**Hand-over after the customer visit: overhead loader for twin-spindle lathes**

The customer supplies automation to lathe builders, who sell it as part of their turning centres. Today an operator feeds both spindles by hand. They want a gantry loader with its own pallet stocker, 120 a year. It is a middle-priced product: cost matters, but a stopped lathe costs more.

**Parts**
- Two carried at once, each up to 20 kg, 260 to 300 mm across and up to 150 mm long.
- The commonest is a ring, 262 mm outside, 222 mm bore, 15 mm thick. The stocker must hold at least 25 stacks of it, lying flat, with up to 20 kg in each place.

**Lathe**
- Two horizontal spindles face each other 1,150 mm above the floor, with chuck faces up to 1,450 mm apart.
- The lathe needs 2.6 m of clear width between our uprights.
- It supplies 200 V three-phase, 6 kW, and air at 4.9 bar.

**Speeds:** 2 m/s along the gantry, 1 m/s up and down, 180 degrees/s when turning parts.

**Room:** 3.7 m to the ceiling. The stocker may take 4.7 by 1.8 m of floor. The whole installation may weigh 2.4 t.

**Conditions**
- Two shifts a day, in coolant mist and chips.
- If power or air fails, neither the load nor a gripped part may drop.
- An operator refills the stocker from the front. People must be fenced off from the moving hand, and must reach an emergency stop (ISO 13850) from the front and from both ends of the stocker.

Processes and suppliers are open.

# The design

## What the hand has to do

Parts lie flat in the stocker but go into horizontal, opposed spindles. The hand must therefore travel, lift and turn. I estimate 32 kg for the hand, 98 kg for arm and wrist and 88 kg for the carriage. With 40 kg of parts, 170 kg is lifted and 258 kg travels.

The worst cases are:
- a stop from 2 m/s with both parts
- the lift's brake closing at speed
- one 20 kg part on one side of the pivot

## Choices of layout

| Question | Taken | Alternative | Why it loses |
|---|---|---|---|
| Arm | One stage; its hood tops out at 3.34 m | Two-stage telescope | It saves height that a 3.7 m ceiling doesn't ask for, and needs a second set of guides |
| Traverse drive | Toothed belt, motor at the beam's end | Rack along the beam, motor on the carriage | Adds an 11 kg motor and a reducer to the moving mass, and 5 m of oiled teeth |
| Grippers | Back to back on one swivel | At right angles | Opposed spindles would need a quarter turn between giving and taking |
| Stocker | Six pallets in one train, to and fro | Endless loop of pallets | Shorter, but pallets would tip at the sprockets or need lifts |

The train is 1,932 mm long and travels 1,994 mm, which sets the stocker's 4.2 m.

## A beam that carries its load off-centre

The arm hangs 337 mm in front of the beam's middle, so the beam is twisted as well as bent. A closed box of 250 x 200 x 8 mm suits both. With 2,530 N in the middle of the 3,346 mm span and I = 61 x 10⁶ mm⁴, it sags FL³/48EI = 0.15 mm. Half of 2,530 N x 0.337 m to each side twists it by 0.0001 rad, or 0.13 mm at the spindles.

Steel is acceptable for everything that stands still, because the mass limit allows it. Aluminium goes into the carriage body, wrist and hand. Strips are welded to the beam and then milled, so the size 30 rails get true seats without machining the whole tube.

## Motors against loads

| Axis | Needs | Has |
|---|---|---|
| Traverse, 2 kW | Stop within the 330 mm slow-down zone | 2,370 N peak / 258 kg = 9.2 m/s², so 220 mm, or about 270 mm with the drive's own inertia. On the brake alone, to be tested, 50 ms add 100 mm, so even that force needs 370 mm: **missed** until the slow-down dogs are longer |
| Lift, 3 kW | 170 kg x 9.81 = 1,670 N | 2,570 N rated, peak limited to 3,300 N |
| Swivel, 400 W | One part: 20 x 9.81 x 0.225 m = 44 N m at rest, 20 x 3,300 / 150 x 0.225 m = 99 N m as the lift brakes | 89 N m rated, 216 N m peak; its brake must hold 99 / 100 = 1 N m, not yet shown |
| Stocker, 0.55 kW | About 845 kg x 9.81 x 0.2 = 1,660 N | 5,900 N rated |

The traverse motor drives through a 3:1 belt and 3:1 gears to a pulley of 420 mm per turn. That gives 2.33 m/s at 3,000 rpm.

The lift has a 9:1 right-angle reducer and a 24-tooth pinion of 30 mm pitch radius on a rack: 1.05 m/s. Its peak puts 3,300 x 0.030 = 99 N m on a reducer rated for 260. Holding the arm takes 1,670 x 0.030 / 9 = 5.6 N m of an 11 N m brake.

The swivel uses a 2:1 belt and a 50:1 strain wave set, so 3,000 rpm gives exactly 180 degrees/s. A crossed roller bearing carries the overhanging hand.

## Turning the largest part under the beam

A 150 mm long part ends 300 mm from the pivot. Its corner sweeps √(300² + 150²) = 335 mm. With the arm fully up, the beam is only 320 mm above the pivot. The hand therefore swivels with the arm 30 mm down, leaving 15 mm. It must also stay clear of the middle support, whose head sits 45 mm lower than the beam.

## Holding a part when the air fails

Each gripper has a 160 mm piston. At 4.9 bar it pulls about 8,500 N on a 45 degree wedge that draws in three jaws. With a third lost to friction, the jaws press with about 5,700 N together. At a friction of 0.2 they hold 1,100 N.

The hardest case is the lift's brake with one part in the hand. A brake of 20 N m would give 20 x 9 / 0.030 = 6,000 N; on 150 kg that is 40 m/s², or 800 N on the part. The sprung pusher adds 123 N. That margin is thin, so the lift's brake has only 11 N m, and its drive's peak is limited to the same 3,300 N: 800 x 11 / 20 + 123 = 563 N, about half the hold. The top jaws also have sharp, hardened teeth.

The arm, still held twice over, stops later with the smaller brake. I estimate that the motor's inertia adds 110 kg to the 170, and that relay and brake take 50 ms, which is to be tested. In that time the arm goes from 1 to 1.3 m/s and falls 58 mm. It stops after another 1.3² / 2 / ((3,300 - 1,670) / 280) = 145 mm, so 203 mm in all. The switch that slows it therefore acts 220 mm above its lower buffer, and the lift's last 25 mm down to the spindles are driven at 300 mm/s at most. With 17 mm to spare on two guesses, the zone isn't shown to be long enough; if the test finds it short, the switch must go higher.

A pilot-operated check valve in each closing port traps the air if a hose fails. The top jaws have two positions, for 234 to 290 and 278 to 334 mm.

## Pieces, materials, processes

At 120 a year, patterns for sand casting pay; dies and press tools don't.

| Pieces | Material | Process | What it asks of the shape |
|---|---|---|---|
| Beam, uprights, arm, stocker frame | S235 | Sawn, welded | Seats milled after welding |
| End drive's plates, pallets | S235 | Cut from plate | Bearing seats bored in one set-up |
| Covers, guards | DC01 | Laser cut, folded | Clinch nuts where sheet is too thin for threads |
| Carriage body, wrist housing and lid | A356 | Sand cast, milled | Draft, and stock on machined faces |
| End drive's shafts | C45 | Turned | Ground journals |
| Pinions, wedges, top jaws | 16MnCr5 | Machined, case hardened | Bores or seats ground afterwards |
| Master jaws | 42CrMo4 | Milled pre-hardened | No distortion after milling |
| Gripper bodies, pistons, hand bracket | 6061-T6 | Turned or milled, anodised | Fine-bored cylinders |
| Stocker shoes | Acetal | Sawn, slotted | Plain blocks |

Motors, reducers, guides, bearings, belts, chains, valves and cable carriers are bought.

## Cables and hoses

All lines from the lathe end at three keyed sockets and an air coupling on the middle support. One carrier follows the carriage and a second follows the arm. Four hoses and one sensor cable pass through a 25 mm tube in the pivot, so they twist instead of sweeping round the wrist.

## Assembly and service

1. Anchor the uprights, level them on jack screws, and set the beam into the spindles' plane in their slotted heads.
2. Build the end drive, arm with carriage, wrist and hand on the bench, then hang them in that order.
3. Place, level and anchor the stocker, then put up guards and screens.

The hand comes off with four bolts, four hoses and one plug. Its two pins need only 11 mm of sideways movement. The long belt is tensioned by one screw at the idler.

## Check against the brief

| Target | Verdict |
|---|---|
| Two 20 kg parts, lifted and turned | Met; see the motor table |
| Grip on 260 to 300 mm parts | Range met; holding force to be tested |
| 25 stacks of rings | Met for holding: 30; **missed** for emptying 20 kg stacks, see below |
| Spindles at 1,150 mm, faces 1,450 mm apart | Met: 705 mm of 900 mm downward travel used; with the lathe centred, the traverse runs 390 mm past the far face |
| 2.6 m between uprights | Met: 2.95 m between feet |
| 2 m/s, 1 m/s, 180 degrees/s | Met; the swivel has no reserve |
| 3.7 m ceiling | Met: 3.34 m |
| Stocker 4.7 x 1.8 m | Met: 4.25 x 1.58 m over the stop buttons |
| 2.4 t | Met on an estimate of 2.1 t |
| 6 kW | Not shown: limits in the controller leave under a tenth, on an assumed 85%. With all at full power, motors total 5.95 kW at their shafts, about 7 kW of input at 85%. So lift and traverse take turns, and the traverse speeds up at half its peak, 1,185 N x 2 m/s = 2.4 kW. The lift at 3,300 N x 1 m/s then takes most, 3.3 x 3 / (2.57 x 1.05) = 3.7 kW at its motor: with swivel and stocker (3.7 + 0.95) / 0.85 = 5.5 kW; input to be tested, and the swivel must wait too if it's over 6 kW |
| Nothing drops without power or air | Brakes and check valves fitted; to be tested |
| Two shifts a day in coolant and chips | Wrist sealed; sealing and life to be tested |
| People fenced off | **Missed:** the front, above and beside the stocker, and the stocker's far end are open |
| Emergency stops | Three, at the places asked; circuit to be tested |
| Refilled from the front | Not shown: the last pallet starts 1.76 m in, so it's reached only from beside the stocker, where the fence must leave a way |
| Middle price | Not costed; due before release |

Weak spots, all still open:
- The open sides can't be left to the lathe builder: we must supply a fence, and a light curtain at the front that stops hand and pallets until it is reset from outside, since one can stand behind it. Its distance follows from the measured stopping time, and the stop buttons must stay in reach.
- Parts of 300 mm overlap at the 288 mm station pitch. The open jaws also reach 183 mm from the middle, and a part straight in front on the next pallet begins at 172 mm. Such parts must stand like a chequerboard: 15 at most, which the buyer must be asked about.
- When the hand takes a bottom ring, the wrist hangs only 75 mm above the fingertips, over the place in front. That place may then hold five rings at most; 20 kg would be eleven. Ask the buyer whether five will do; eleven need a hand more than 11 x 15 - 75 = 90 mm longer, which must also turn further below the beam.
- Only 15 mm of teeth hold a 150 mm long part from the side. Such parts need longer fingers, of a length to be worked out. Test this first.
- Over the stocker, only the controller keeps the hand off the pallets; the lift's buffers lie lower. If power fails while the hand comes down at full speed, it runs on about 203 mm and can strike rings or a pallet. The lift needs a second slow-down switch, more than that far above the stacks.
- The traverse is measured at its motor, so belt stretch goes into the position. Repeatability is to be tested; if the chucks need better, the beam must get a measuring scale.

Still to be done, for the model that follows has none of these changes:

1. Add the fence, curtain, longer fingers, longer dogs and second lift switch. Release waits for them.
2. Get the buyer's answer on the stacks and the 300 mm parts, also before release.

design.py (build123d, millimetres) builds the pieces and their assembly, and ends with product, the parts list, where each made piece names the folder of its shop programs. Its other words: bodies: what moves as one, the first standing still; joins: how the copies of a body hold; joints: a tree, each at 0 in the pose drawn; stops: copies that meet at the end of a range; loops: pins that close a linkage; couples: gears, screws, belts and cables; springs: their two ends; cables: drawn only; order: each copy with the way it comes from, and how far; show: about six seconds of the product at work; stands: false if it is held, hung or bolted down; mounted: what a wall, door or bench holds; yearly: how many are made in a year; spec: the ratings, loads, sizes and flows of such a product; drives: what moves each axis; tools: tool points with their payload. Part 1 of 7:

FILE: design.py
"""Gantry loader for a twin-spindle lathe: belt-driven traverse, rack lift, swivelling double hand, pallet stocker and guards."""

import math
from functools import cache

from build123d import *


# ---------------------------------------------------------------- sizes

# Beam. x runs toward the lathe; y = 0 is the plane of the grippers' axis; heights count from the beam's middle.
BEAM_HEIGHT = 2310
BEAM_X, BEAM_Y, BEAM_Z, BEAM_WALL = (-750, 5250), (-50, 150), (-125, 125), 8
BEAM_MID = sum(BEAM_Y) / 2
CAP_T, END_PLATE_T, END_PLATE_FRONT = 6, 20, -140
RAIL_LINES, RAIL_START, RAIL_LENGTH = (-90, 90), -530, 2720
RAIL_30 = dict(w=28, h=26, pitch=80, screw=8, seat=14, block=(98, 60, 45), under=7, holes=40, deep=12)  # size 30 profile rail
RAIL_25 = dict(w=23, h=22, pitch=60, screw=6, seat=13, block=(83, 48, 40), under=6, holes=35, deep=9)  # size 25 profile rail
SEAT_START, SEAT_LENGTHS = RAIL_START - RAIL_30["pitch"], 3  # each rail's seat is milled in three lengths
SEAT_STRIP = dict(length=1840, w=40, stock=20, seat=16, lip=6)
END_PAD, END_PAD_X, END_PAD_Z, END_PAD_HOLES = (80, 80, 60), (-695, 5055), (-66, 66), (22, 20)
STOP_PLATE_W = 40
DOG, LIMIT_DOG_X, LIMIT_Z, DOG_SCREW_X = (360, 20, 55), (225, 4647), -40, 150  # slow-down dogs for the last 330 of the traverse at each end
BEAM_PAD, BEAM_PAD_HOLES = (260, 140, 25), (100, 45)
TRAY_X, TRAY_W, TRAY_H, TRAY_T = (1850, 4850), 114, 40, 3
TROUGH, TROUGH_X, TROUGH_Z = (1070, 50, 30, 2), (-600, 480, 1900, 2980, 4060), -105  # for the fixed cables behind the beam
EDGE_STRIP = (40, 6, 1.5)  # length, grip and wall; the cables ride on one at each end of a trough's floor

# Outer column and the two supports beside the lathe
HEAD_T, FOOT_T, ANCHOR_EDGE = 20, 25, 35
JACK_SCREW, HEAD_SLOT = 50, 12  # jack screws level each foot before it is grouted, and slots in the heads set the beam into the spindles' plane
HEAD_TOP = BEAM_HEIGHT + BEAM_Z[0] - BEAM_PAD[2]
POST_LENGTH = HEAD_TOP - HEAD_T - FOOT_T
COLUMN_X, COLUMN, COLUMN_HEAD, COLUMN_FOOT = -670, (150, 6), (176, 270), 300
COLUMN_HOLES = ((50, 2100), (50, 2040), (0, 1430))
SUPPORT_X, SUPPORT_Y, SUPPORT, SUPPORT_FOOT = (1704, 5050), 290, (200, 8), 400
SUPPORT_HEAD_W, SUPPORT_HEAD_Y = 400, (-30, 410)
SUPPORT_HOLE_X, SUPPORT_HOLE_Z = 60, (1490, 1690, 1890)
GUSSET, GUSSET_X = (170, 115, 12), 60
POST_COVER, POST_COVER_Z, POST_COVER_SCREWS = (160, 2), (1655, 2135), (50, (1680, 1970))
POST_HOLE_Z, POST_INLET, POST_INLET_Y = (200, 2040), (150, 50), 235  # the stocker's cables go down inside the post
SOCKET_BOX, SOCKET_BOX_Y, BOX_WALL, BOX_POST, SOCKET_X, SOCKET_Z, AIR_INLET_X = (280, 160), (290, 380), 4, 12, (-95, -30, 35), 90, 100
ENTRY, ENTRY_WINDOW, ENTRY_SCREWS = (250, 116, 16), (226, 86), (112, 51)
SOCKET, SOCKET_WINDOW, SOCKET_SCREWS = (43, 113, 29), (35, 82), (16, 51.5)  # bulkhead housing of size 16B
# The lines that leave the box: their socket, their place across it and up it, and their diameter.
LINES = {
    "lift power": (0, -9, 30, 14), "wrist power": (0, 9, 30, 8), "traverse power": (0, -9, 10, 12), "carriage earth": (0, 9, 10, 5),
    "support earth": (0, -9, -10, 5), "feed power": (0, 9, -10, 10), "stocker earth": (0, 9, -30, 5),
    "lift encoder": (1, -9, 30, 7), "wrist encoder": (1, 9, 30, 6), "traverse encoder": (1, 0, 10, 7), "feed encoder": (1, 0, -20, 7),
    "multicore": (2, -9, 30, 10), "tower": (2, 9, 30, 6), "near limit": (2, -9, 10, 5), "far limit": (2, 9, 10, 5), "index": (2, -9, -10, 5),
    "guard stop": (2, 9, -10, 6), "near stop": (2, -9, -30, 6), "far stop": (2, 9, -30, 6), "air": (3, 0, 0, 10),
}

# Cable carrier on the beam.
CARRIER_Y, CARRIER_W, CARRIER_H, CARRIER_R, CARRIER_LINK = 85, 100, 70, 102, 90
CARRIER_FIXED_X, CARRIER_BEND_X, CARRIER_END_X = 1900, 2438, (-240, -130)
CARRIER_BOTTOM = BEAM_Z[1] + TRAY_T
CARRIER_TOP = CARRIER_BOTTOM + CARRIER_H + 2 * CARRIER_R

# End drive, about the long belt's pulley: x along the beam, y up, z toward the front from the back of the dark plate.
PULLEY_X, IDLER_X, PULLEY_Z, PLATE_T, PLATE_GAP = -903, 5175, 78, 20, 125
PLATE_Y = BEAM_Y[0] - END_PAD[2]
PLATE_LEFT, PLATE_TOP, PLATE_BOTTOM, PLATE_RIGHT, PLATE_SLANT, PLATE_TAB = -214, 296, -144, 204, 170, (248, -10, 109)
REAR_PLATE_STEP = ((135, 45), (58, 122))  # clears beam and motor
SHIELD_Z, SHIELD_SCREWS, SHIELD_GAP = -70, ((-170, 150), (20, 210), (30, -110)), 46  # keeps the gears' grease from the belt
REAR_TOOLING, IDLER_TOOLING = ((-140, 110), (10, 200), (20, -100)), ((-55, 25), (-65, -50))  # holes that hold the plates on the mill
DRIVE_POSTS, POST_D, POST_SPIGOT = ((-182, 264), (-162, 22), (33, 264), (108, -118)), 30, (20, 4)
MODULE, WHEEL_TEETH, PINION_TEETH, LIFT_TEETH, BACKLASH = 2.5, 96, 32, 24, 0.1
COUNTER_ANGLE, MOTOR_CENTRES, MOTOR_SLIDE = 105, 172.5, 8  # the motor slides in slots to take its belt and tension it
GEAR_CENTRES = MODULE * (WHEEL_TEETH + PINION_TEETH) / 2
COUNTER_XY = (GEAR_CENTRES * math.cos(math.radians(COUNTER_ANGLE)), GEAR_CENTRES * math.sin(math.radians(COUNTER_ANGLE)))
MOTOR_XY = (COUNTER_XY[0] + MOTOR_CENTRES, COUNTER_XY[1])
B6206, B6205, B6807 = (30, 62, 16), (25, 52, 15), (35, 47, 7)  # bore, outside, width
SEAT_GRIP = 0.02  # N7 seats for outer rings
LONG_BELT = dict(pitch=10, teeth=42, under=0.92, deep=2.5, back=2, w=50)  # AT10
MOTOR_BELT = dict(pitch=8, teeth=(20, 60), under=0.69, deep=3.4, back=2.2, w=30)  # HTD 8M
WRIST_BELT = dict(pitch=5, teeth=(24, 48), under=0.57, deep=2.1, back=1.6, w=15)  # HTD 5M
LONG_PULLEY_Z, MOTOR_PULLEY_Z = (-59, -1.5), (24, 58)
PULLEY_SHAFT = ((30.01, -141, -73), (38, -73, -59), (30.01, -59, 16))  # diameter, from, to
COUNTERSHAFT = ((25.01, -140, -91), (32, -91, 0), (25.01, 0, 15), (24.98, 15, 57))
PULLEY_SHAFT_KEYS, COUNTERSHAFT_KEYS = (-99, -30), (-108, 38)
KEY_8, KEY_6, KEY_10, LONG_KEY = (8, 7, 4, 28), (6, 6, 3.5, 22), (10, 8, 5, 32), (10, 8, 5, 80)  # DIN 6885: width, height, depth in the shaft, length
KEY_4, KEY_5, PULLEY_KEY, LIFT_KEY = (4, 4, 2.5, 16), (5, 5, 3, 18), (8, 7, 4, 50), (10, 8, 5, 50)
WHEEL_W, PINION_W, GEAR_HUB, WHEEL_HUB = 30, 32, 2, (50, 20)
END_WASHER = (42, 4)
IDLER_AXLE = ((38, -56, -52), (29.99, -52, 8))
IDLER_SPACER, IDLER_SLEEVE, IDLER_BEARINGS_Z, IDLER_PLATE = ((38, -4, 0),), ((38, -36, -20),), (-52, -20), (-168, 60, -192, 52)
IDLER_SLOT, IDLER_SLACK = (29.5, 14.5), 4.5  # the plate slides 12 toward the drive to take the belt, and 3 beyond where it is drawn
BAND_Z, BAND_SCREW_X = (-PLATE_GAP - PLATE_T, 18), (-100, 40)
GUARD_X, GUARD_Y, GUARD_Z, GUARD_BRACKET_Y, GUARD_BRACKET = (-179, 198), (71, 287), (40, 90), (179, 250), (28, 60, 55, 18)

# Servo motors, about the flange: size, pilot, screw circle, shaft, and the lengths of case, brake and encoder
BIG_MOTOR = dict(size=130, corner=37, flange=12, pilot=(110, 6), pcd=145, hole=9, shaft=(22, 57), core=70, lengths=(150, 40, 35), key=(KEY_6, 40))
TALL_MOTOR, SHAFT_SHOULDER = BIG_MOTOR | dict(lengths=(180, 45, 35)), (28, 8)
SMALL_MOTOR = dict(size=60, corner=18, flange=8, pilot=(50, 3), pcd=70, hole=5, shaft=(14, 30), core=30, lengths=(70, 28, 18), key=(KEY_5, 20))

# Carriage, in the beam's frame.
BODY_X, BODY_Z, BODY_T = (-255, 350), (-120, 180), 24
BODY_BACK = BEAM_Y[0] - SEAT_STRIP["seat"] - RAIL_30["block"][2]
BODY_FRONT = BODY_BACK - BODY_T
BLOCK_X, BLOCK_GRIP = (-195, 290), 15
PEDESTAL_X, PEDESTAL_Z, PEDESTAL_Y = (-74, 74), (-114, 104), -160
DRIVE_PAD_X, DRIVE_PAD_Z, DRIVE_PAD_Y = (112, 149), (-108, 108), -140
BODY_WINDOWS, BODY_WINDOW, TOOLING_Z, TOOLING_SINK = (-128, 212), (64, 100), (-85, 130), 24
END_HOLE_Y, BUFFER_Z, BUFFER = -123, (-88, 88), (36, 40)
BUFFER_POST = ((10, -18, -3), (7.8, -3, 0), (32, 0, 125))
CLAMP_X, CLAMP_Y, CLAMP_H, CLAMP_SLOT = (-105, 80), (BODY_FRONT, -57), 60, (-106, 14)  # x from the body's end
CLAMP_BOLT_Z, CLAMP_TIE_X, CLAMP_SCREW_X, CLAMP_PLATE = 19, -38, (-67.5, -22.5, 22.5, 67.5), (180, 8)  # each plate takes 18 teeth
LIMIT_SWITCH_X, SWITCH_LENGTH, SWITCH_GAP = 312, 80, 2
RAISED_SWITCH, FLAG, FLAG_AT, LOWERED_SWITCH_Z = (-85, 210), (60, 20, 55), (-210, 185), 340  # the lowered switch loses the rail 220 before the buffer
COVER_T, COVER_FRONT, COVER_BACK, COVER_Z, COVER_SLOPE, COVER_NOTCH_X = 1.5, -440, -60, (-115, 665), (135, 105), (-145, 190)
PANEL_T, PANEL_Z, PANEL_WING_Z, PANEL_WING_Y, PANEL_SCREW_X, PANEL_SCREW_Z = 3, (152, 660), (185, 600), -370, (-200, -20, 130, 300), 166
COVER_SCREW_Y, COVER_SCREW_Z = (-160, -358), (215, 570)
COVER_BRACKET, COVER_BRACKET_Z, COVER_BRACKET_SLOT = (28, 40, 24, 2), -102, (16, 10)  # foot, leg, height, thickness; one holds each lower corner of the cover on the body
DUCT_X, DUCT_BACK, DUCT_Z, DUCT_T = (-247, -123), 142, (442, 540), 2
VALVES, VALVES_AT, OILER, OILER_AT = (90, 100, 54), (-195, 280), (84, 80, 50), (-195, 390)
BOARD, BOARD_AT, BOARD_HOLES, BOARD_SPACER, BOARD_COVER = (120, 100, 1.6), (230, 550), (55, 45), 10, (136, 110, 65, 20)
PLUG_LEAD, BOARD_TURN_Y = 12, -167  # cables leave their plugs straight, and turn under the board's cover on three diameters or more
BOARD_PLUGS = {"J1": (-21.25, 40), "J2": (-37.5, -40), **{f"J{k + 3}": (-16.25 + 15 * k, -40) for k in range(3)}, "J6": (17.5, 40), "J7": (33.75, 40)}
LOOP_X, LOOP_Y, LOOP_T, LOOP_Z, LOOP_TOPS, LOOP_FLANGE = (170, 330.5), (-340, -280), 30, 150, (640, 290), 7.5  # the lift's cable carrier
LOOP_END_GAP = 5  # takes up the scatter of the welded arm; the last link's pins, which bridge it, are left off

# Lift
LIFT_RANGE = (-900, 10)
LIFT_RAIL_X, LIFT_BLOCK_Z, LIFT_RAIL_Z, LIFT_BLOCK_GRIP = (-45, 45), (-70, 55), (-140, 1020), 32
LIFT_STRIP = dict(length=LIFT_RAIL_Z[1] - LIFT_RAIL_Z[0], w=30, stock=15, seat=12, lip=3.5)
ARM, ARM_Z = (150, 6), (-145, 1000)
ARM_BACK = PEDESTAL_Y - RAIL_25["block"][2] - LIFT_STRIP["seat"]
ARM_Y, ARM_FRONT = ARM_BACK - ARM[0] / 2, ARM_BACK - ARM[0]
ARM_INLET, ARM_EARTH_AT, PANEL_EARTH_AT = (-312, 900, 60), (-276, 975), (-20, 420)
ARM_CAP, CAP_TONGUE = (-345, -170, 20), 38  # its tongue meets the buffer, and passes between the guide blocks
RACK, RACK_TEETH, RACK_BELOW, RACK_BACK, RACK_HOLE = 25, 140, 14, -255, 9
TOOTH_PITCH = math.pi * MODULE
RACK_HOLES = [(6 + 16 * k) * TOOTH_PITCH for k in range(9)]
RACK_STRIP = dict(length=1100, w=30, stock=15, seat=10, lip=11)
RACK_X, RACK_START = ARM[0] / 2 + RACK_STRIP["seat"], -RACK_BELOW * TOOTH_PITCH
PINION_Y = RACK_BACK + RACK - MODULE + MODULE * LIFT_TEETH / 2
LIFT_PINION_Z, LIFT_PINION_HUB, LIFT_RATIO, NOZZLE_R, NOZZLE_REACH = (30, 58), (46, 25), 9, 52, 19
BRACKET_X, BRACKET_R, BRACKET_EARS, BRACKET_SCREW_Z, BRACKET_DOWEL_Z = (118, 143), 62, (104, 30), 77, 95
BRACKET_DOWEL, BRACKET_SLOTS, BRACKET_SLOT_LENGTH = (8, 30), (8.4, 8.03), 12  # the bracket slides onto its dowels as the pinion goes behind the rack; the upper slot sets its height
BRACKET_SLOT_DEPTH = (BRACKET_X[1] - BRACKET_X[0] + BRACKET_DOWEL[0]) / 2
REDUCER = dict(body=115, cube=120, motor_axis=92, motor_face=115, pilot=(80, 4), pcd=100, shaft=32, collar=40)
LIFT_STOP, LIFT_STOP_Z, LIFT_STOP_SCREW_Z, LIFT_STOP_DOWEL_Z = (36, 40), (-95, 60), (-60, 25), (-35, 0)
FLANGE_W, FLANGE_Y, FLANGE_T, FLANGE_SCREWS, CABLE_HOLE = 260, (-400, -170), 32, (116, (-380, -215)), 60
HOOD_X, HOOD_STEP, HOOD_Y, HOOD_Z, HOOD_SLOPE, HOOD_RIGHT_BACK = (-135, 115), (150, 800), (-405, -190), (490, 1023), (60, 50), -272
HOOD_BRACKET_X, HOOD_BRACKET_Z, HOOD_BRACKET_LEG, HOOD_SCREW_X = (-127, 107), (520, 925), 30, (-115, 95)

# Wrist, about the pivot on the housing's back: x along the beam, y up, z toward the front.
PIVOT_HEIGHT, WRIST_BACK, SWIVEL_RANGE = 1855, -190, (-95, 185)
SWIVEL_LIFT = -20  # the hand swivels with the arm this far down, so that the largest blank passes under the beam
SWIVEL_STOP, SWIVEL_STOP_SCREWS, STOP_PIN, STOP_PIN_AT = (84, 108, 25), (96, 20), (16, 45), (94, 225)
WRIST_W, WRIST_Y, WRIST_DEPTH, WRIST_WALL, WRIST_REAR_WALL, WRIST_FRONT = 206, (-90, 243), 148, 9, 20, 210
WRIST_TOP = BEAM_HEIGHT + ARM_Z[0] - FLANGE_T - PIVOT_HEIGHT
DRAFT, POCKET_DRAFT, EAR = 1, 1.5, (105, 248)
LID_SCREW_X, LID_SCREW_Y, LID_WALL, LID_CHAMFER, GASKET_T, GASKET_SQUEEZE, LID_GRIP = 95, (-20, 70, 200), 7, 50, 1, 0.2, 55
HOUSING_ROOM, LID_ROOM = (WRIST_WALL, 8, 14), (11, 5.5, 5)  # side wall, and radii of screw ribs and corners; the lid's walls are thick enough to feed its ribs
CROSS_ROLLER = dict(bore=55, race=85, outside=120, z=(-14, 1), pcd=65, outer_pcd=105, sunk=5.4)  # size 85 crossed roller bearing
WAVE = dict(outside=110, cup=82, pcd=100, boss=(52, 30), boss_pcd=40, z=(22, 46, 66), generator=(50, 64), generator_pcd=48, ratio=50)  # size 32 set
SLEEVE, SLEEVE_BORE, SLEEVE_PCD = ((164, -12, 0), (129.85, 0, 49)), ((120, -12, 1), (88, 1, 46), (110.02, 46, 49)), 148
SEAL_RING, SEAL_RING_BORE, SLEEVE_GROOVE = ((164, -24, -12),), ((110, -24, -16), (100, -16, -14.3), (120.2, -14.3, -12)), (125.2, 8, 12)  # the sleeve alone seats the bearing
HUB = ((79.98, -44, -40), (136, -40, -26), (90, -26, -16), (80, -16, -14), (54.99, -14, 22), (29.98, 22, 25))
HUB_BORE, CABLE_TUBE, CABLE_TUBE_Z, TUBE_BUSH = ((25.1, -44, 25),), (25, 1), (-20, 171), (20, 32, 5, 10)
BOND_GAP = 0.2  # on diameter, for the flexible epoxy that holds the bush in the tube's raw bore
INPUT_SHAFT, INPUT_SHAFT_BORE, INPUT_KEY_Z = ((34.98, 50, 64), (58, 64, 70), (38.4, 70, 80), (35.01, 80, 170)), ((27, 50, 170),), 160
INPUT_HOUSING, INPUT_HOUSING_BORE = ((118, 63, 78), (72, 78, 140)), ((110.02, 63, 66), (60, 66, 76), (46.98, 76, 87), (43, 87, 133), (46.98, 133, 140))
INPUT_BEARINGS_Z, MOTOR_PLATE, MOTOR_PLATE_PCD, WRIST_PULLEY_Z = (80, 133), (90, 140, 148), 59, (152, 170)
WRIST_MOTOR_Y, WRIST_MOTOR_SLIDE = 121, 4  # the motor slides in slots to take its belt and tension it

# Hand. In a gripper's frame z is its axis from the hand's middle, and x points to its first jaw. That jaw points to the wrist,
HAND_HALF, HAND_R, HAND_FLANGE, HAND_PCD, HAND_ANGLES = 10, 100, (68, 76, 16), 116, (-22, 0, 22, 158, 180, 202)
HAND_DOWEL, HAND_DOWEL_D = (38, 33), 6
HAND_END = WRIST_BACK - HUB[1][1]
HAND_FACE = HAND_END + HAND_FLANGE[2]
HAND_LUG, PRONG_Z, HAND_BOLT_Y, HAND_BOLT_Z, HAND_PIN_Z = (22, 32), (20, 76), -118, (32, 64), 48  # the hand comes off its bracket as a unit
HOSE_WAY_D, HOSE_SEAL_Y, HOSE_SEAL_D = 25, (-144, -136), 26.4  # the split insert is squeezed into the hose way
HOSE_D, PIVOT_LINES, PIVOT_LINE_R = 6, 5, 6  # four hoses and the sensors' cable, and where they lie round the pivot's axis
SENSOR_BOX, SENSOR_BOX_Y, SENSOR_BOX_SCREW_Z, SENSOR_PITCH = (30, 22, 90), 106, 39, 11
BORE_D, BORE_Z, STROKE, WEDGE_ANGLE = 160, (16, 60), 28, 45
JAW_STROKE = STROKE * math.tan(math.radians(WEDGE_ANGLE))
PISTON = ((50, 30, 31), (159.4, 31, 45), (50, 45, 46), (31.95, 46, 86.5))
PISTON_GROOVE, PISTON_GUIDE, ROD_GROOVE, ROD_GUIDE, GUIDE_STRIP = (154.2, 32.5, 37.3), (156.85, 39.1, 43.3), (36.2, 61.5, 64.8), (35.1, 66.3, 70.5), (4, 1.55)
MAGNET, MAGNET_R, ROD_DOWEL, ROD_DOWEL_R = (6, 3), 72, (5, 12), 10.5  # the dowel keeps the magnet turned to its switches
SENSOR_ANGLE, SENSOR_DEPTH, SEAT_SWITCH_AT = 162, 13, (180, 72)  # the seat switch sees a plunger when a part presses the pusher in
SENSOR_Z = [PISTON[1][2] - MAGNET[1] / 2 + side * STROKE / 2 for side in (-1, 1)]
OPENING_PORT, CLOSING_PORT, PORT_R, PORT_D = (60, 0), (42, 69), 66, 6  # angle and height; each enters its chamber through the end face
FITTING_HOSE, TEE_H, CHECK_VALVE_H = (20, 14), 26, 38
GRIPPER, GRIPPER_BORE = ((2 * HAND_R, HAND_HALF, 117),), ((BORE_D, HAND_HALF, BORE_Z[1]), (32.2, BORE_Z[1], 72), (50, 72, 117))
SPIGOT_D, SPIGOT_GROOVE, GRIPPER_PCD, GRIPPER_HOLE_ANGLE, COVER_PCD = 159.85, (4, 2.3), 182, 22, 84
JAW_ANGLES = (0, 120, 240)
WEDGE_Z, WEDGE_HUB, WEDGE_FLANK, WEDGE_ROOM, WEDGE_PLAY = (86.5, 102.5), 38, 43, (80, 28, 8.5), (0.08, 0.2)
T_SLOT, T_NECK, JAW_PLAY = (26, 6), 14, 0.06  # the wedge's heads bear flat in slanted T-slots, which lie under the cover at every stroke
JAW_X, JAW_W, JAW_Z, JAW_TONGUE, JAW_SCREW_X, JAW_TENON = (36, 132), 36, (77, 117), (90, 18, 124), (100, 122), (6, 2.5)
TOP_JAW_X, TOP_JAW_W, TOP_JAW_T, FINGER = (68, 147), 24, 13, (131, 165)  # it grips 234 to 290 across as drawn, and 278 to 334 one hole further out
TEETH, TEETH_PITCH = 5, 3
GRIPPER_COVER_T, PUSHER, PUSHER_Z, PUSHER_STROKE = 6, (150, 30, 45, 28), (155, 160), 10
PLUNGER, PLUNGER_CUP, PLUNGER_R, PLUNGER_BORE = ((15.92, 77, 117), (10, 117, PUSHER_Z[0])), (11, 32), 78, (16, 67)  # guided over 40
SPRING = dict(wire=1.2, outer=10.5, active_coils=14, free_length=54, fitted_length=42)

# Guards: width, height, depth of the rim, height of the window's sill, and the frame round the window.
GUARD_T, MESH_PITCH, MESH_WIRE, MESH_LAP = 2.5, 20, 2, 10
END_GUARD, END_GUARD_AT, END_NOTCH = (1050, 2375, 45, 920, 52), (-870, -530), (216, 770, 2030, 40)
REAR_GUARD, REAR_GUARD_X = (825, 2375, 45, 920, 70), -45
END_RIM_HOLE_Z = (110, 610, 1590)
FRONT_GUARD, FRONT_GUARD_AT = (616, 2375, 70, 1000, 55), (2150, -1030)
WIDE_GUARD, NARROW_GUARD, LOW_GUARD_AT = (755, 1850, 45, 1060, 50), (553, 1850, 45, 1060, 50), (1536, 642)
GUARD_BOLT_Z, RIM_HOLE, GUARD_ANCHOR = (300, 1200, 1750), 25, 90
KICK_PANEL, LATCH, LATCH_X, LATCH_Z, KICK_SCREW_Z = (14, 880), (50, 100, 38), (95, 955), 810, 60
STAY_X, STAY_Z, STAY_JOG, STAY, STAY_PLATE = 1558, (1590, 1510), (-270, 30, 75), (25, 2), (36, 220, 6, 85)
SCREEN_X, SCREEN_Y, SCREEN_Z, SCREEN_RIM = (1970, 2945, BEAM_X[1] + END_PLATE_T), -768, (1862, 2360), 40
SCREEN_WINDOW, SCREEN_WINDOW_X, SCREEN_WINDOW_Z, SCREEN_BOLT_Z, PANE_LAP = (830, 320, 40), (2430, 3505), 2105, (1920, 2110, 2300), 28
TIE_Z, TIE, TIE_SCREW_X, SCREEN_END_HOLES = 2322, (44, 4, 60), (28, 48), ((-10, 110), (-80, 80))
COLUMN_TIE, COLUMN_TIE_Z, COLUMN_TIE_Y, BOSS, BOSS_Y, BOSS_Z = (-860, 115, 45, 5), 2028, (0, 100), 30, (1340, 1860), 880  # they steady the guards
YELLOW_HOSE = ((-922, -500, 2030), (-922, -430, 1160))
BLUE_HOSE = ((-920, -460, 840), (-925, -535, 400), (-850, -600, 280), (-780, -555, 400), (-775, -500, 870))
KNOB_X, KNOB_Z = (3010, 3140, 3270), 1912
TOWER_X, STOP_BUTTON_Z = 5080, 1300

# Stocker: x across from its middle, y from the inside of its near end.
STOCKER_AT, STOCKER_W, STOCKER_LENGTH, STOCKER_Z, STOCKER_T, STOCKER_LIP, STOCKER_SEAM = (724, -2272), 1510, 4172, (778, 985), 3, 22, 1595
CROSS, CROSS_Z, CROSS_Y = (60, 3), (830, 890), (142, 560, 1320, 2086, 2852, 3612, 4030)
TRACK, TRACK_Y, MID_RAIL, MID_RAIL_Y = (40, 20, 2), (420, 3752), (40, 3), (530, 3642)
CHAIN_X, CHAIN_PITCH, CHAIN_ROLLER, CHAIN_LINKS, SPROCKET_TEETH = 380, 50.8, 28.58, 70, 8  # C2082 double-pitch roller chain
SPROCKET_R = CHAIN_PITCH / 2 / math.sin(math.pi / SPROCKET_TEETH)
SHAFT_Z = CROSS_Z[1] + TRACK[1] + CHAIN_ROLLER / 2 - SPROCKET_R
SHAFT_Y = tuple((STOCKER_LENGTH + side * CHAIN_LINKS * CHAIN_PITCH) / 2 for side in (-1, 1))
RETURN_Z, HANGER = SHAFT_Z - SPROCKET_R - CHAIN_ROLLER / 2, (6, 40)  # tracks carry the chains' lower runs too
TAKE_UP = (-28, 2)  # how far a shaft slides in its plates: more than half a pitch, so a worn chain can lose a link
FEED_SHAFT, FEED_KEYS = (35, 836), (-394, 394)
BEARING_X, BEARING_PLATE, FLANGE_UNIT, GEARMOTOR_X = 310, (132, 10), (117, 92, 16), 80  # UCF207 flange bearings
SPROCKET_GUARD, SPROCKET_GUARD_Z, SPROCKET_GUARD_SCREW = (250, 415, 180), (35, 92), (105, 48)  # length, reach, notch for the bolts
GUIDE, GUIDE_X, GUIDE_Y = (35, 40, 4), 425, (150, 4022)
SHOE_X, SHOE_LENGTH, SHOE_BOTTOM, SHOE_Y, SHOE_SCREWS, SHOE_PLAY = (442, 490), 80, 914, (280, 830, 1420, 1950), (476, 22), 4
GUIDE_SHOE_X, GUIDE_SHOE_Y, GUIDE_SHOE_PLAY = 410, (660, 1700), 0.6  # two shoes astride one channel steer the pallets, so the gauge may stray
BAR_X, BAR_T = (430, 490), 12
PALLETS, PALLET_PITCH, PALLET_START, PALLET, PALLET_SCREWS = 6, 322, 177, (1456, 316, 10), (448, 100)
STATIONS, STATION_PITCH, NEST = 5, 288, (266, 218, 1.5)
BAR_Z = STOCKER_Z[1] - PALLET[2] - BAR_T
CHAIN_DOG_Y, CHAIN_DOG, CHAIN_DOG_PINS, CHAIN_DOG_SCREW_Y = SHAFT_Y[0] + 16 * CHAIN_PITCH, (364, 200, 22), 20.4, 85
CHAIN_DOG_DOWEL_Y = 60  # a round dowel and a diamond pin place each dog
DIAMOND_HEAD, DIAMOND_SHANK, DIAMOND_LAND = (8, 0, 10), (6, -9, 0), 1.6  # DIN 6321 C 8
FEED_RANGE, FEED_STOP, FEED_STOP_X, FEED_BUFFER, LUG, LUG_GAP = (-30, 1964), 30, 450, (30, 25), (30, 30, 12), 36
FEED_LIMIT, SWITCH_PLATE = 20, (60, 40, 6)  # a switch sees the chain dog this far before each buffer
BUTTON_PLATE, BUTTON_AT, FOOT_TAB = (90, 60, 8), (150, 880), (40, 60, 5)  # stop buttons at both ends, and anchors for the feet on the lathe's side
SIDE_SCREW_AT = (485, 840)
LEG_X, LEG_Y, LEG_BOTTOM, LEG_PLATE_T, LEG_RAIL_Z, CASTER_X = 435, CROSS_Y[::3], 100, 16, (190, 270), 335
PEDESTAL_COVER_Z, PEDESTAL_BACK, PEDESTAL_SCREW_Z = (273, 775), 470, (320, 730)
SHAFT_COVER, SHAFT_COVER_SCREW_X, SHAFT_COVER_SCREW_Z = (1400, 110, 915, 955), (-456, -152, 152, 456), 934
INDEX_NOTCH = (36, 15)  # its root passes the index switch as the pallet comes under the hand
INDEX_Y = -STOCKER_AT[1] + PALLET[1] / 2 - INDEX_NOTCH[1]
RING, STACK, LOOSE_RINGS_X = (262, 222, 15), 5, (170, 500)

PITCH = {3: 0.5, 4: 0.7, 5: 0.8, 6: 1, 8: 1.25, 10: 1.5, 12: 1.75, 16: 2, 20: 2.5}
CLEAR = {3: 3.4, 4: 4.5, 5: 5.5, 6: 6.6, 8: 9, 10: 11, 12: 13.5, 16: 17.5, 20: 22}
HEAD = {3: 5.5, 4: 7, 5: 8.5, 6: 10, 8: 13, 10: 16, 12: 18, 16: 24, 20: 30}
COUNTERBORE = {4: 8, 5: 10, 6: 11, 8: 14, 10: 18}
CLINCH = {4: (5.4, 7.9, 2), 5: (6.4, 8.7, 2), 6: (8.7, 11, 4)}  # self-clinching nuts: hole, body, height
STANDOFF, RIVET_NUT, SHOE_WASHER = (7.1, 8), (9, 14), (8.4, 24, 2)
PLAIN_WASHER = {5: (5.3, 10, 1), 8: (8.4, 16, 1.6), 12: (13, 24, 2.5), 16: (17, 30, 3)}  # bore, outside, thickness
LOCK_WASHER = (6.4, 11, 0.7)  # DIN 6798 A for M6, pressed flat
DOG_DOWEL = (12.04, 50)  # a u6 pin for an H7 hole
NUT = {5: 4.7, 6: 5.2, 8: 6.8, 10: 8.4, 12: 10.8, 16: 14.8}
BREAK = 0.5  # lead-in chamfer on turned edges
SEAT_LEAD, SEAL_LEAD, BORE_LEAD = (0.8, 45), (2, 30), (2, 20)  # lead-ins of milled seats, and of faces that an O-ring is pushed onto: length, and angle to the axis

# ---------------------------------------------------------------- features

RIGHT, LEFT, BACK, FRONT, UP, DOWN = (1, 0, 0), (-1, 0, 0), (0, 1, 0), (0, -1, 0), (0, 0, 1), (0, 0, -1)
CUT = Mode.SUBTRACT
ON_TOP, HANGING = (Align.CENTER, Align.CENTER, Align.MIN), (Align.CENTER, Align.CENTER, Align.MAX)


def frame(origin, x, z):
    return Plane(origin, x_dir=x, z_dir=z).location


def facing(way, points):
    """Seats for screws or holes, each with its z out of the face."""
    return [Plane(point, z_dir=way).location for point in points]


def on(z, points, way=UP):
    return facing(way, [(x, y, z) for x, y in points])


def within(frames, places):
    return [outer * inner for outer in frames for inner in places]


def seen_from(origin, places):
    return [origin.inverse() * place for place in places]


def both(half):
    return (-half, half)


def corners(x, y):
    return [(u, v) for u in both(x) for v in both(y)]


def polar(r, angle, centre=(0, 0)):
    return (centre[0] + r * math.cos(math.radians(angle)), centre[1] + r * math.sin(math.radians(angle)))


def circle_of(pcd, count, start=0, centre=(0, 0)):
    return [polar(pcd / 2, start + k * 360 / count, centre) for k in range(count)]


def span(ends):
    return ends[1] - ends[0]


def middle(ends):
    return (ends[0] + ends[1]) / 2


def taper(length, draft):
    return length * math.tan(math.radians(draft))


def block(x, y, z, mode=Mode.ADD):
    with Locations((min(x), min(y), min(z))):
        Box(abs(span(x)), abs(span(y)), abs(span(z)), align=Align.MIN, mode=mode)


def disc(d, z, at=((0, 0),), mode=Mode.ADD):
    with Locations([(x, y, z[0]) for x, y in at]):
        Cylinder(d / 2, span(z), align=ON_TOP, mode=mode)


def prism(points, z, r=0, plane=Plane.XY, mode=Mode.ADD):
    """An outline with round corners, extruded between two heights."""
    with BuildSketch(plane.offset(z[0]), mode=Mode.PRIVATE) as outline:
        Polygon(*points, align=None)
        if r:
            fillet(outline.vertices(), r)
    extrude(outline.sketch, span(z), dir=plane.z_dir, mode=mode)


def rectangle(x, y):
    return [(x[0], y[0]), (x[1], y[0]), (x[1], y[1]), (x[0], y[1])]


def slots(points, length, width, z, angle=0, plane=Plane.XY, mode=CUT):
    with BuildSketch(plane.offset(z[0]), mode=Mode.PRIVATE) as outline:
        with Locations(*points):
            SlotOverall(length, width, rotation=angle)
    extrude(outline.sketch, span(z), dir=plane.z_dir, mode=mode)


def drill(seats, d, depth, skip=0, point=False):
    """Holes that begin skip under the seats; a blind one may end in the drill's point."""
    with Locations([seat * Pos(0, 0, -skip) for seat in seats]):
        Cylinder(d / 2, depth, align=HANGING, mode=CUT)
    if point:
        with Locations([seat * Pos(0, 0, -skip - depth) * Rot(180, 0, 0) for seat in seats]):
            Cone(d / 2, 0, d / 2 / math.tan(math.radians(59)), align=ON_TOP, mode=CUT)


def tap_drill(m, pitch=None):
    return math.floor((m - (pitch or PITCH[m])) * 10 + 0.51) / 10


def tap_blind(seats, m, depth, skip=0, pitch=None):
    """A thread of that depth, with two pitches of drilled hole under it."""
    drill(seats, m, depth, skip)
    drill(seats, tap_drill(m, pitch), depth + 2 * (pitch or PITCH[m]), skip, point=True)


def counterbore(seats, m, grip, sunk):
    drill(seats, CLEAR[m], grip)
    drill(seats, COUNTERBORE[m], sunk, -sunk)


def countersink(seats, m, grip):
    drill(seats, CLEAR[m], grip)
    with Locations([seat * Rot(180, 0, 0) for seat in seats]):
        Cone(1.12 * m + 0.05, 0, 1.12 * m + 0.05, align=ON_TOP, mode=CUT)


def lead_in(seats, d, lead=SEAT_LEAD):
    """A cone at the mouth of a bore."""
    with Locations(seats):
        Cone(d / 2, d / 2 + taper(*lead), lead[0], align=HANGING, mode=CUT)


def stepped(steps, side, edge=BREAK):
    """The (radius, z) line of an outside (side 1) or a bore (side -1), with its sharp edges chamfered."""
    line = []
    for k, (d, z0, z1) in enumerate(steps):
        r, ends = d / 2, []
        for other in (k - 1, k + 1):
            drop = side * (r - steps[other][0] / 2) if 0 <= other < len(steps) else math.inf
            ends.append(edge if drop >= 1.5 * edge else 0)
        line += [(r - side * ends[0], z0), (r, z0 + ends[0])] if ends[0] else [(r, z0)]
        line += [(r, z1 - ends[1]), (r - side * ends[1], z1)] if ends[1] else [(r, z1)]
    return line


def turned(outside, bore=(), edge=BREAK):
    """A body of revolution about z from its steps (diameter, from, to)."""
    inner = stepped(bore, -1, edge) if bore else [(0, outside[0][1]), (0, outside[-1][2])]
    with BuildSketch(Plane.XZ, mode=Mode.PRIVATE) as half:
        Polygon(*stepped(outside, 1, edge), *reversed(inner), align=None)
    revolve(half.sketch, Axis.Z)


def bore_out(steps):
    with BuildSketch(Plane.XZ, mode=Mode.PRIVATE) as half:
        Polygon(*stepped(steps, -1), (0, steps[-1][2]), (0, steps[0][1]), align=None)
    revolve(half.sketch, Axis.Z, mode=CUT)


def groove(d0, d1, z):
    with BuildSketch(Plane.XY.offset(z[0]), mode=Mode.PRIVATE) as band:
        Circle(max(d0, d1) / 2)
        Circle(min(d0, d1) / 2, mode=CUT)
    extrude(band.sketch, span(z), mode=CUT)


def box_tube(w, h, wall, length, plane=Plane.XY):
    with BuildSketch(plane, mode=Mode.PRIVATE) as section:
        RectangleRounded(w, h, 2 * wall)
        RectangleRounded(w - 2 * wall, h - 2 * wall, wall, mode=CUT)
    extrude(section.sketch, length)


def bent(path, t, across, plane):
    """Sheet that lies to the left of the path, bent with an inside radius of one thickness."""
    path = [Vector(*point) for point in path]
    ways = [(b - a).normalized() for a, b in zip(path, path[1:])]
    left = [Vector(-way.Y, way.X) for way in ways]
    mitres = [left[0], *((a + b) / (1 + a.dot(b)) for a, b in zip(left, left[1:])), left[-1]]
    other = [point + mitre * t for point, mitre in zip(path, mitres)]
    with BuildSketch(plane.offset(across[0]), mode=Mode.PRIVATE) as section:
        Polygon(*[(p.X, p.Y) for p in path + other[::-1]], align=None)
        for k in range(1, len(path) - 1):
            outer, inner = (path[k], other[k]) if ways[k - 1].cross(ways[k]).Z > 0 else (other[k], path[k])
            fillet(section.vertices().sort_by_distance(inner)[0], t)
            fillet(section.vertices().sort_by_distance(outer)[0], 2 * t)
    extrude(section.sketch, span(across), dir=plane.z_dir)


def pan(w, h, rim, t, top=True):
    """A panel on z = 0, from the origin to (w, h), with its edges folded up and its corners left open."""
    bent([(0, rim), (0, 0), (w, 0), (w, rim)], t, (-h + 2 * t * top, -2 * t), Plane.XZ)
    bent([(0, rim), (0, 0), (h, 0)] + [(h, rim)] * top, t, (2 * t, w - 2 * t), Plane.YZ)


def key_seats(d, key, heights):
    width, _, deep, length = key
    slots([(0, z) for z in heights], length, width, (d / 2 - deep, d), 90, Plane.YZ)


def keyway_top(d, key):
    return d / 2 + key[1] - key[2] + 0.3


def keyway(d, key, z):
    block((0, keyway_top(d, key)), both(key[0] / 2), z, CUT)


def spur_gear(teeth, z):
    """Involute teeth of 20 degrees; the first stands on x."""
    r, pressure = MODULE * teeth / 2, math.radians(20)
    root, tip, base = r - 1.25 * MODULE, r + MODULE, r * math.cos(pressure)
    involute = lambda angle: math.tan(angle) - angle
    half = lambda at: math.degrees((TOOTH_PITCH / 2 - BACKLASH) / 2 / r + involute(pressure) - involute(math.acos(min(1, base / at))))
    low = max(base, root + 0.45 * MODULE)
    mid, foot = (low + tip) / 2, half(low) + math.degrees(0.25 * MODULE / root)
    with BuildSketch(Plane.XY.offset(z[0]), mode=Mode.PRIVATE) as outline:
        with BuildLine(mode=Mode.PRIVATE) as tooth:
            for side in (-1, 1):
                ThreePointArc(*(polar(v, side * half(v)) for v in (low, mid, tip)))
                ThreePointArc(polar(low, side * half(low)), polar(root + 0.14 * MODULE, side * (0.7 * half(low) + 0.3 * foot)), polar(root, side * foot))
            ThreePointArc(polar(tip, -half(tip)), polar(tip, 0), polar(tip, half(tip)))
            Line(polar(root, foot), polar(root, 360 / teeth - foot))
        make_face([edge.rotate(Axis.Z, k * 360 / teeth) for k in range(teeth) for edge in tooth.edges()])
    extrude(outline.sketch, span(z), dir=UP)


def pulley_r(belt, teeth):
    return belt["pitch"] * teeth / 2 / math.pi - belt["under"]


def toothed_rim(belt, teeth, z, flanged=True):
    r, deep = pulley_r(belt, teeth), belt["deep"]
    with BuildSketch(Plane.XY.offset(z[0]), mode=Mode.PRIVATE) as outline:
        Circle(r)
        with PolarLocations(r, teeth):
            Rectangle(2 * deep, 0.5 * belt["pitch"], mode=CUT)
    extrude(outline.sketch, span(z))
    if flanged:
        for side in ((z[0], z[0] + 1.2), (z[1] - 1.2, z[1])):
            disc(2 * round(r + 3), side)


def belt_loop(belt, r0, r1, centres, z):
    """The belt's back round two pulleys, the first at the origin and the second on x; its teeth are left off."""
    lean = math.degrees(math.acos((r0 - r1) / centres))
    for more, mode in ((belt["back"], Mode.ADD), (0, CUT)):
        a, b = r0 + more, r1 + more
        with BuildSketch(Plane.XY.offset(middle(z) - belt["w"] / 2), mode=Mode.PRIVATE) as outline:
            with BuildLine():
                ThreePointArc(polar(a, lean), (-a, 0), polar(a, -lean))
                ThreePointArc(polar(b, lean, (centres, 0)), (centres + b, 0), polar(b, -lean, (centres, 0)))
                for side in (-1, 1):
                    Line(polar(a, side * lean), polar(b, side * lean, (centres, 0)))
            make_face()
        extrude(outline.sketch, belt["w"], dir=UP, mode=mode)


# ---------------------------------------------------------------- frames

BEAM = Pos(0, 0, BEAM_HEIGHT)
DRIVE = BEAM * frame((PULLEY_X, PLATE_Y, PULLEY_Z), RIGHT, FRONT)
IDLER = BEAM * frame((IDLER_X, PLATE_Y, PULLEY_Z), RIGHT, FRONT)
COUNTER = DRIVE * Pos(*COUNTER_XY) * Rot(0, 0, COUNTER_ANGLE + 180 - 180 / PINION_TEETH)
TRAVERSE_MOTOR = DRIVE * Pos(*MOTOR_XY)
LIFT_SHAFT = BEAM * frame((BRACKET_X[1], PINION_Y, 0), FRONT, LEFT)
MOTOR_ON_REDUCER = frame((0, REDUCER["motor_face"], -REDUCER["motor_axis"]), DOWN, FRONT)
LIFT_MOTOR = LIFT_SHAFT * MOTOR_ON_REDUCER
WRIST = frame((0, WRIST_BACK, PIVOT_HEIGHT), RIGHT, FRONT)
WRIST_MOTOR = WRIST * Pos(0, WRIST_MOTOR_Y, MOTOR_PLATE[1]) * Rot(0, 0, 45)
HAND = Pos(0, 0, PIVOT_HEIGHT)
GRIPPERS = [HAND * frame((0, 0, 0), FRONT, way) for way in (LEFT, RIGHT)]
JAWS = within(GRIPPERS, [Rot(0, 0, angle) for angle in JAW_ANGLES])
STOCKER = Pos(*STOCKER_AT)
FEED_SHAFTS = [STOCKER * frame((0, y, SHAFT_Z), UP, RIGHT) for y in SHAFT_Y]
SIDES = [Rot(0, 0, 0), Rot(0, 0, 180)]

# ---------------------------------------------------------------- beam and supports

CARRIER_BOLTS = on(CARRIER_BOTTOM + 6, [(CARRIER_FIXED_X - 18, CARRIER_Y + y) for y in both(40)])
RAIL_HOLES = [RAIL_30["pitch"] * (k + 0.5) for k in range(RAIL_LENGTH // RAIL_30["pitch"])]
PAD_HOLES = corners(*END_PAD_HOLES)
TENSION_SCREW = facing(RIGHT, [(BEAM_X[1] + END_PLATE_T, PLATE_Y - PLATE_T / 2, PULLEY_Z)])
SCREEN_END_BOLTS = facing(RIGHT, [(SCREEN_X[2] + TRAY_T, y, z) for y in SCREEN_END_HOLES[0] for z in SCREEN_END_HOLES[1]])
SOCKET_BOX_BOLTS = on(BOX_WALL, [(x, SOCKET_BOX_Y[0] + 30) for x in both(110)])
POST_HOLES = facing(LEFT, [(-SUPPORT[0] / 2, 0, z - FOOT_T) for z in POST_HOLE_Z])
POST_COVER_SEATS = facing(LEFT, [(-SUPPORT[0] / 2 - POST_COVER[1], y, z - FOOT_T) for y in both(POST_COVER_SCREWS[0]) for z in POST_COVER_SCREWS[1]])
EARTH_STUD = on(HEAD_T, [(-165, 345)])
DOG_SCREWS = on(DOG[2] - 7, [(x, 0) for x in both(DOG_SCREW_X)])
BEAM_TIE_SCREWS = facing(BACK, [(REAR_GUARD_X + x, BEAM_Y[1] + TIE[1], TIE_Z) for x in TIE_SCREW_X])
COLUMN_TIE_SCREWS = facing(LEFT, [(COLUMN_X - COLUMN[0] / 2 - COLUMN_TIE[3], y, COLUMN_TIE_Z - RIM_HOLE) for y in COLUMN_TIE_Y])
LIMIT_DOGS = [frame((x, BEAM_Y[0], LIMIT_Z), RIGHT, FRONT) for x in LIMIT_DOG_X]


def make_beam():
    with BuildPart() as beam:
        box_tube(span(BEAM_Y), span(BEAM_Z), BEAM_WALL, span(BEAM_X), Plane((BEAM_X[0], BEAM_MID, 0), BACK, RIGHT))
        drill(CARRIER_BOLTS, 6, 2 * BEAM_WALL, 6 + TRAY_T)
        drill(within(LIMIT_DOGS, DOG_SCREWS), 6, 2 * BEAM_WALL, DOG[2] - 7)
        drill(seen_from(BEAM, BEAM_TIE_SCREWS), 6, 2 * BEAM_WALL, TIE[1])
    return beam.part


def seat_strip(size, holes, m):
    """A bar that is welded on and then milled, with a shoulder for the rail or rack."""
    with BuildPart() as strip:
        block((0, size["length"]), both(size["w"] / 2), (0, size["stock"]))
        block((0, size["length"]), (size["lip"] - size["w"] / 2, size["w"]), (size["seat"], size["stock"]), CUT)
        drill(on(size["seat"], holes), m, size["seat"])
    return strip.part


def make_seat_strip():
    return seat_strip(SEAT_STRIP, [(x, 0) for x in RAIL_HOLES if x < SEAT_STRIP["length"]], RAIL_30["screw"])


def make_end_pad():
    with BuildPart() as pad:
        Box(*END_PAD, align=ON_TOP)
        tap_blind(on(END_PAD[2], PAD_HOLES), 12, 24)
    return pad.part


def make_stop_plate():
    with BuildPart() as plate:
        block((END_PAD[0] / 2 - STOP_PLATE_W, END_PAD[0] / 2), both(END_PAD[1] / 2), (0, PLATE_T))
        drill(on(PLATE_T, PAD_HOLES[2:]), CLEAR[12], PLATE_T)
    return plate.part


def make_switch_dog():
    with BuildPart() as dog:
        Box(*DOG, align=ON_TOP)
        counterbore(DOG_SCREWS, 6, DOG[2] - 7, 7)
    return dog.part


def make_switch_flag():
    with BuildPart() as flag:
        Box(*FLAG, align=ON_TOP)
    return flag.part


def make_beam_pad():
    with BuildPart() as pad:
        prism(rectangle(both(BEAM_PAD[0] / 2), both(BEAM_PAD[1] / 2)), (0, BEAM_PAD[2]), 10)
        disc(16, (0, BEAM_PAD[2]), corners(*BEAM_PAD_HOLES), CUT)
    return pad.part


def make_beam_cap():
    with BuildPart() as cap:
        prism(rectangle(both(span(BEAM_Y) / 2), BEAM_Z), (0, CAP_T), 2 * BEAM_WALL)
        disc(12, (0, CAP_T), mode=CUT)  # vent
    return cap.part


def make_beam_end_plate():
    with BuildPart() as plate:
        prism(rectangle((END_PLATE_FRONT, BEAM_Y[1]), BEAM_Z), (BEAM_X[1], BEAM_X[1] + END_PLATE_T), 2 * BEAM_WALL, Plane.YZ)
        drill(TENSION_SCREW, CLEAR[10], END_PLATE_T)
        drill(SCREEN_END_BOLTS, 10, END_PLATE_T, TRAY_T)
    return plate.part


def make_cable_tray():
    (y0, y1), z = (CARRIER_Y + y for y in both(TRAY_W / 2)), BEAM_Z[1]
    with BuildPart() as tray:
        bent([(y0, z + TRAY_H), (y0, z), (y1, z), (y1, z + TRAY_H)], TRAY_T, TRAY_X, Plane.YZ)
        drill(CARRIER_BOLTS, CLEAR[6], TRAY_T, 6)
    return tray.part


def make_cable_trough():
    long, wide, high, t = TROUGH
    with BuildPart() as trough:
        bent([(0, high), (0, 0), (wide, 0), (wide, high)], t, (0, long), Plane.YZ)
    return trough.part


def make_column():
    with BuildPart() as column:
        box_tube(COLUMN[0], COLUMN[0], COLUMN[1], POST_LENGTH)
        drill(seen_from(Pos(COLUMN_X, BEAM_MID, FOOT_T), COLUMN_TIE_SCREWS), 6, COLUMN[1], COLUMN_TIE[3])
        drill(facing(FRONT, [(x, -COLUMN[0] / 2, z - FOOT_T) for x, z in COLUMN_HOLES]), 10, COLUMN[1])
    return column.part


def make_support_post():
    with BuildPart() as post:
        box_tube(SUPPORT[0], SUPPORT[0], SUPPORT[1], POST_LENGTH)
        drill(facing(FRONT, [(x, -SUPPORT[0] / 2, z - FOOT_T) for x in both(SUPPORT_HOLE_X) for z in SUPPORT_HOLE_Z]), 12, SUPPORT[1])
        drill(POST_HOLES, CABLE_HOLE, SUPPORT[1])
        drill(POST_COVER_SEATS, 6, SUPPORT[1], POST_COVER[1])
    return post.part

def make_post_cover():
    (w, t), face = POST_COVER, -SUPPORT[0] / 2
    with BuildPart() as cover:
        prism(rectangle(both(w / 2), [z - FOOT_T for z in POST_COVER_Z]), (face - t, face), 5, Plane.YZ)
        drill(POST_COVER_SEATS, CLEAR[6], t)
    return cover.part


def anchor_holes(size):
    return corners(size / 2 - ANCHOR_EDGE, size / 2 - ANCHOR_EDGE)


def jack_holes(size):
    return circle_of(size - 2 * ANCHOR_EDGE, 4)


def foot_plate(size):
    with BuildPart() as foot:
        prism(rectangle(both(size / 2), both(size / 2)), (0, FOOT_T), 15)
        disc(26, (0, FOOT_T), [(0, 0), *anchor_holes(size)], CUT)
        disc(16, (0, FOOT_T), jack_holes(size), CUT)
    return foot.part


def make_column_foot():
    return foot_plate(COLUMN_FOOT)


def make_support_foot():
    return foot_plate(SUPPORT_FOOT)


def make_column_head():
    with BuildPart() as head:
        prism(rectangle(both(COLUMN_HEAD[0] / 2), both(COLUMN_HEAD[1] / 2)), (0, HEAD_T), 10)
        slots(corners(*BEAM_PAD_HOLES[::-1]), CLEAR[16] + HEAD_SLOT, CLEAR[16], (0, HEAD_T), 90)
    return head.part


def make_support_head():
    with BuildPart() as head:
        prism(rectangle(both(SUPPORT_HEAD_W / 2), SUPPORT_HEAD_Y), (0, HEAD_T), 10)
        slots([(x, BEAM_MID + y) for x, y in corners(*BEAM_PAD_HOLES)], CLEAR[16] + HEAD_SLOT, CLEAR[16], (0, HEAD_T), 90)
        slots([(0, POST_INLET_Y)], *POST_INLET, (0, HEAD_T))
        drill(SOCKET_BOX_BOLTS, 8, HEAD_T, BOX_WALL - HEAD_T)
        drill(EARTH_STUD, 6, HEAD_T)
    return head.part


def make_gusset():
    long, high, t = GUSSET
    with BuildPart() as gusset:
        prism([(15, 0), (long, 0), (long, 15), (15, high), (0, high), (0, 15)], both(t / 2))
    return gusset.part


# ---------------------------------------------------------------- end drive and idler

PLATE_NOSE = [(PLATE_LEFT, PLATE_TOP), (PLATE_LEFT, PLATE_BOTTOM + PLATE_SLANT), (PLATE_LEFT + PLATE_SLANT, PLATE_BOTTOM)]
REAR_OUTLINE = [*PLATE_NOSE, (REAR_PLATE_STEP[0][0], PLATE_BOTTOM), *REAR_PLATE_STEP, (REAR_PLATE_STEP[1][0], PLATE_TOP)]
DRIVE_PAD_HOLES = [(END_PAD_X[0] - PULLEY_X + x, z - PULLEY_Z + y) for z in END_PAD_Z for x, y in PAD_HOLES]
DRIVE_BOLTS = on(PLATE_T, [DRIVE_PAD_HOLES[k] for k in (1, 4, 5, 7)])
IDLER_BOLTS = [(END_PAD_X[1] - IDLER_X + x, z - PULLEY_Z + y) for z in END_PAD_Z for x, y in PAD_HOLES]
MOTOR_BOLTS = on(-BIG_MOTOR["flange"], circle_of(BIG_MOTOR["pcd"], 4, 45), DOWN)
MOTOR_SLOTS = circle_of(BIG_MOTOR["pcd"], 4, 45, MOTOR_XY)
MOTOR_NUTS = [Rot(0, 0, angle) * Pos(BIG_MOTOR["pcd"] / 2, 0, -BIG_MOTOR["flange"]) * Rot(180, 0, 30) for angle in range(45, 360, 90)]  # the case keeps them from turning
GUARD_BRACKETS = [Pos(GUARD_X[0] + COVER_T, GUARD_BRACKET_Y[0], PLATE_T), Pos(GUARD_X[1] - COVER_T, GUARD_BRACKET_Y[1], PLATE_T) * Rot(0, 0, 180)]
BRACKET_FOOT_SCREWS = on(PANEL_T, [(GUARD_BRACKET[0] - 10, y) for y in both(GUARD_BRACKET[3])])
BRACKET_LEG_SCREWS = facing(LEFT, [(-COVER_T, y, GUARD_BRACKET[2] - 15) for y in both(GUARD_BRACKET[3])])
BELT_GUARD = frame((GUARD_X[0], GUARD_Y[1], GUARD_Z[1]), RIGHT, DOWN)


def band_screws(z):
    return facing(BACK, [(BAND_SCREW_X[0], PLATE_TOP + COVER_T, z)]) + facing(FRONT, [(BAND_SCREW_X[1], PLATE_BOTTOM - COVER_T, z)])


BAND_SCREWS = band_screws(PLATE_T / 2) + band_screws(-PLATE_GAP - PLATE_T / 2)
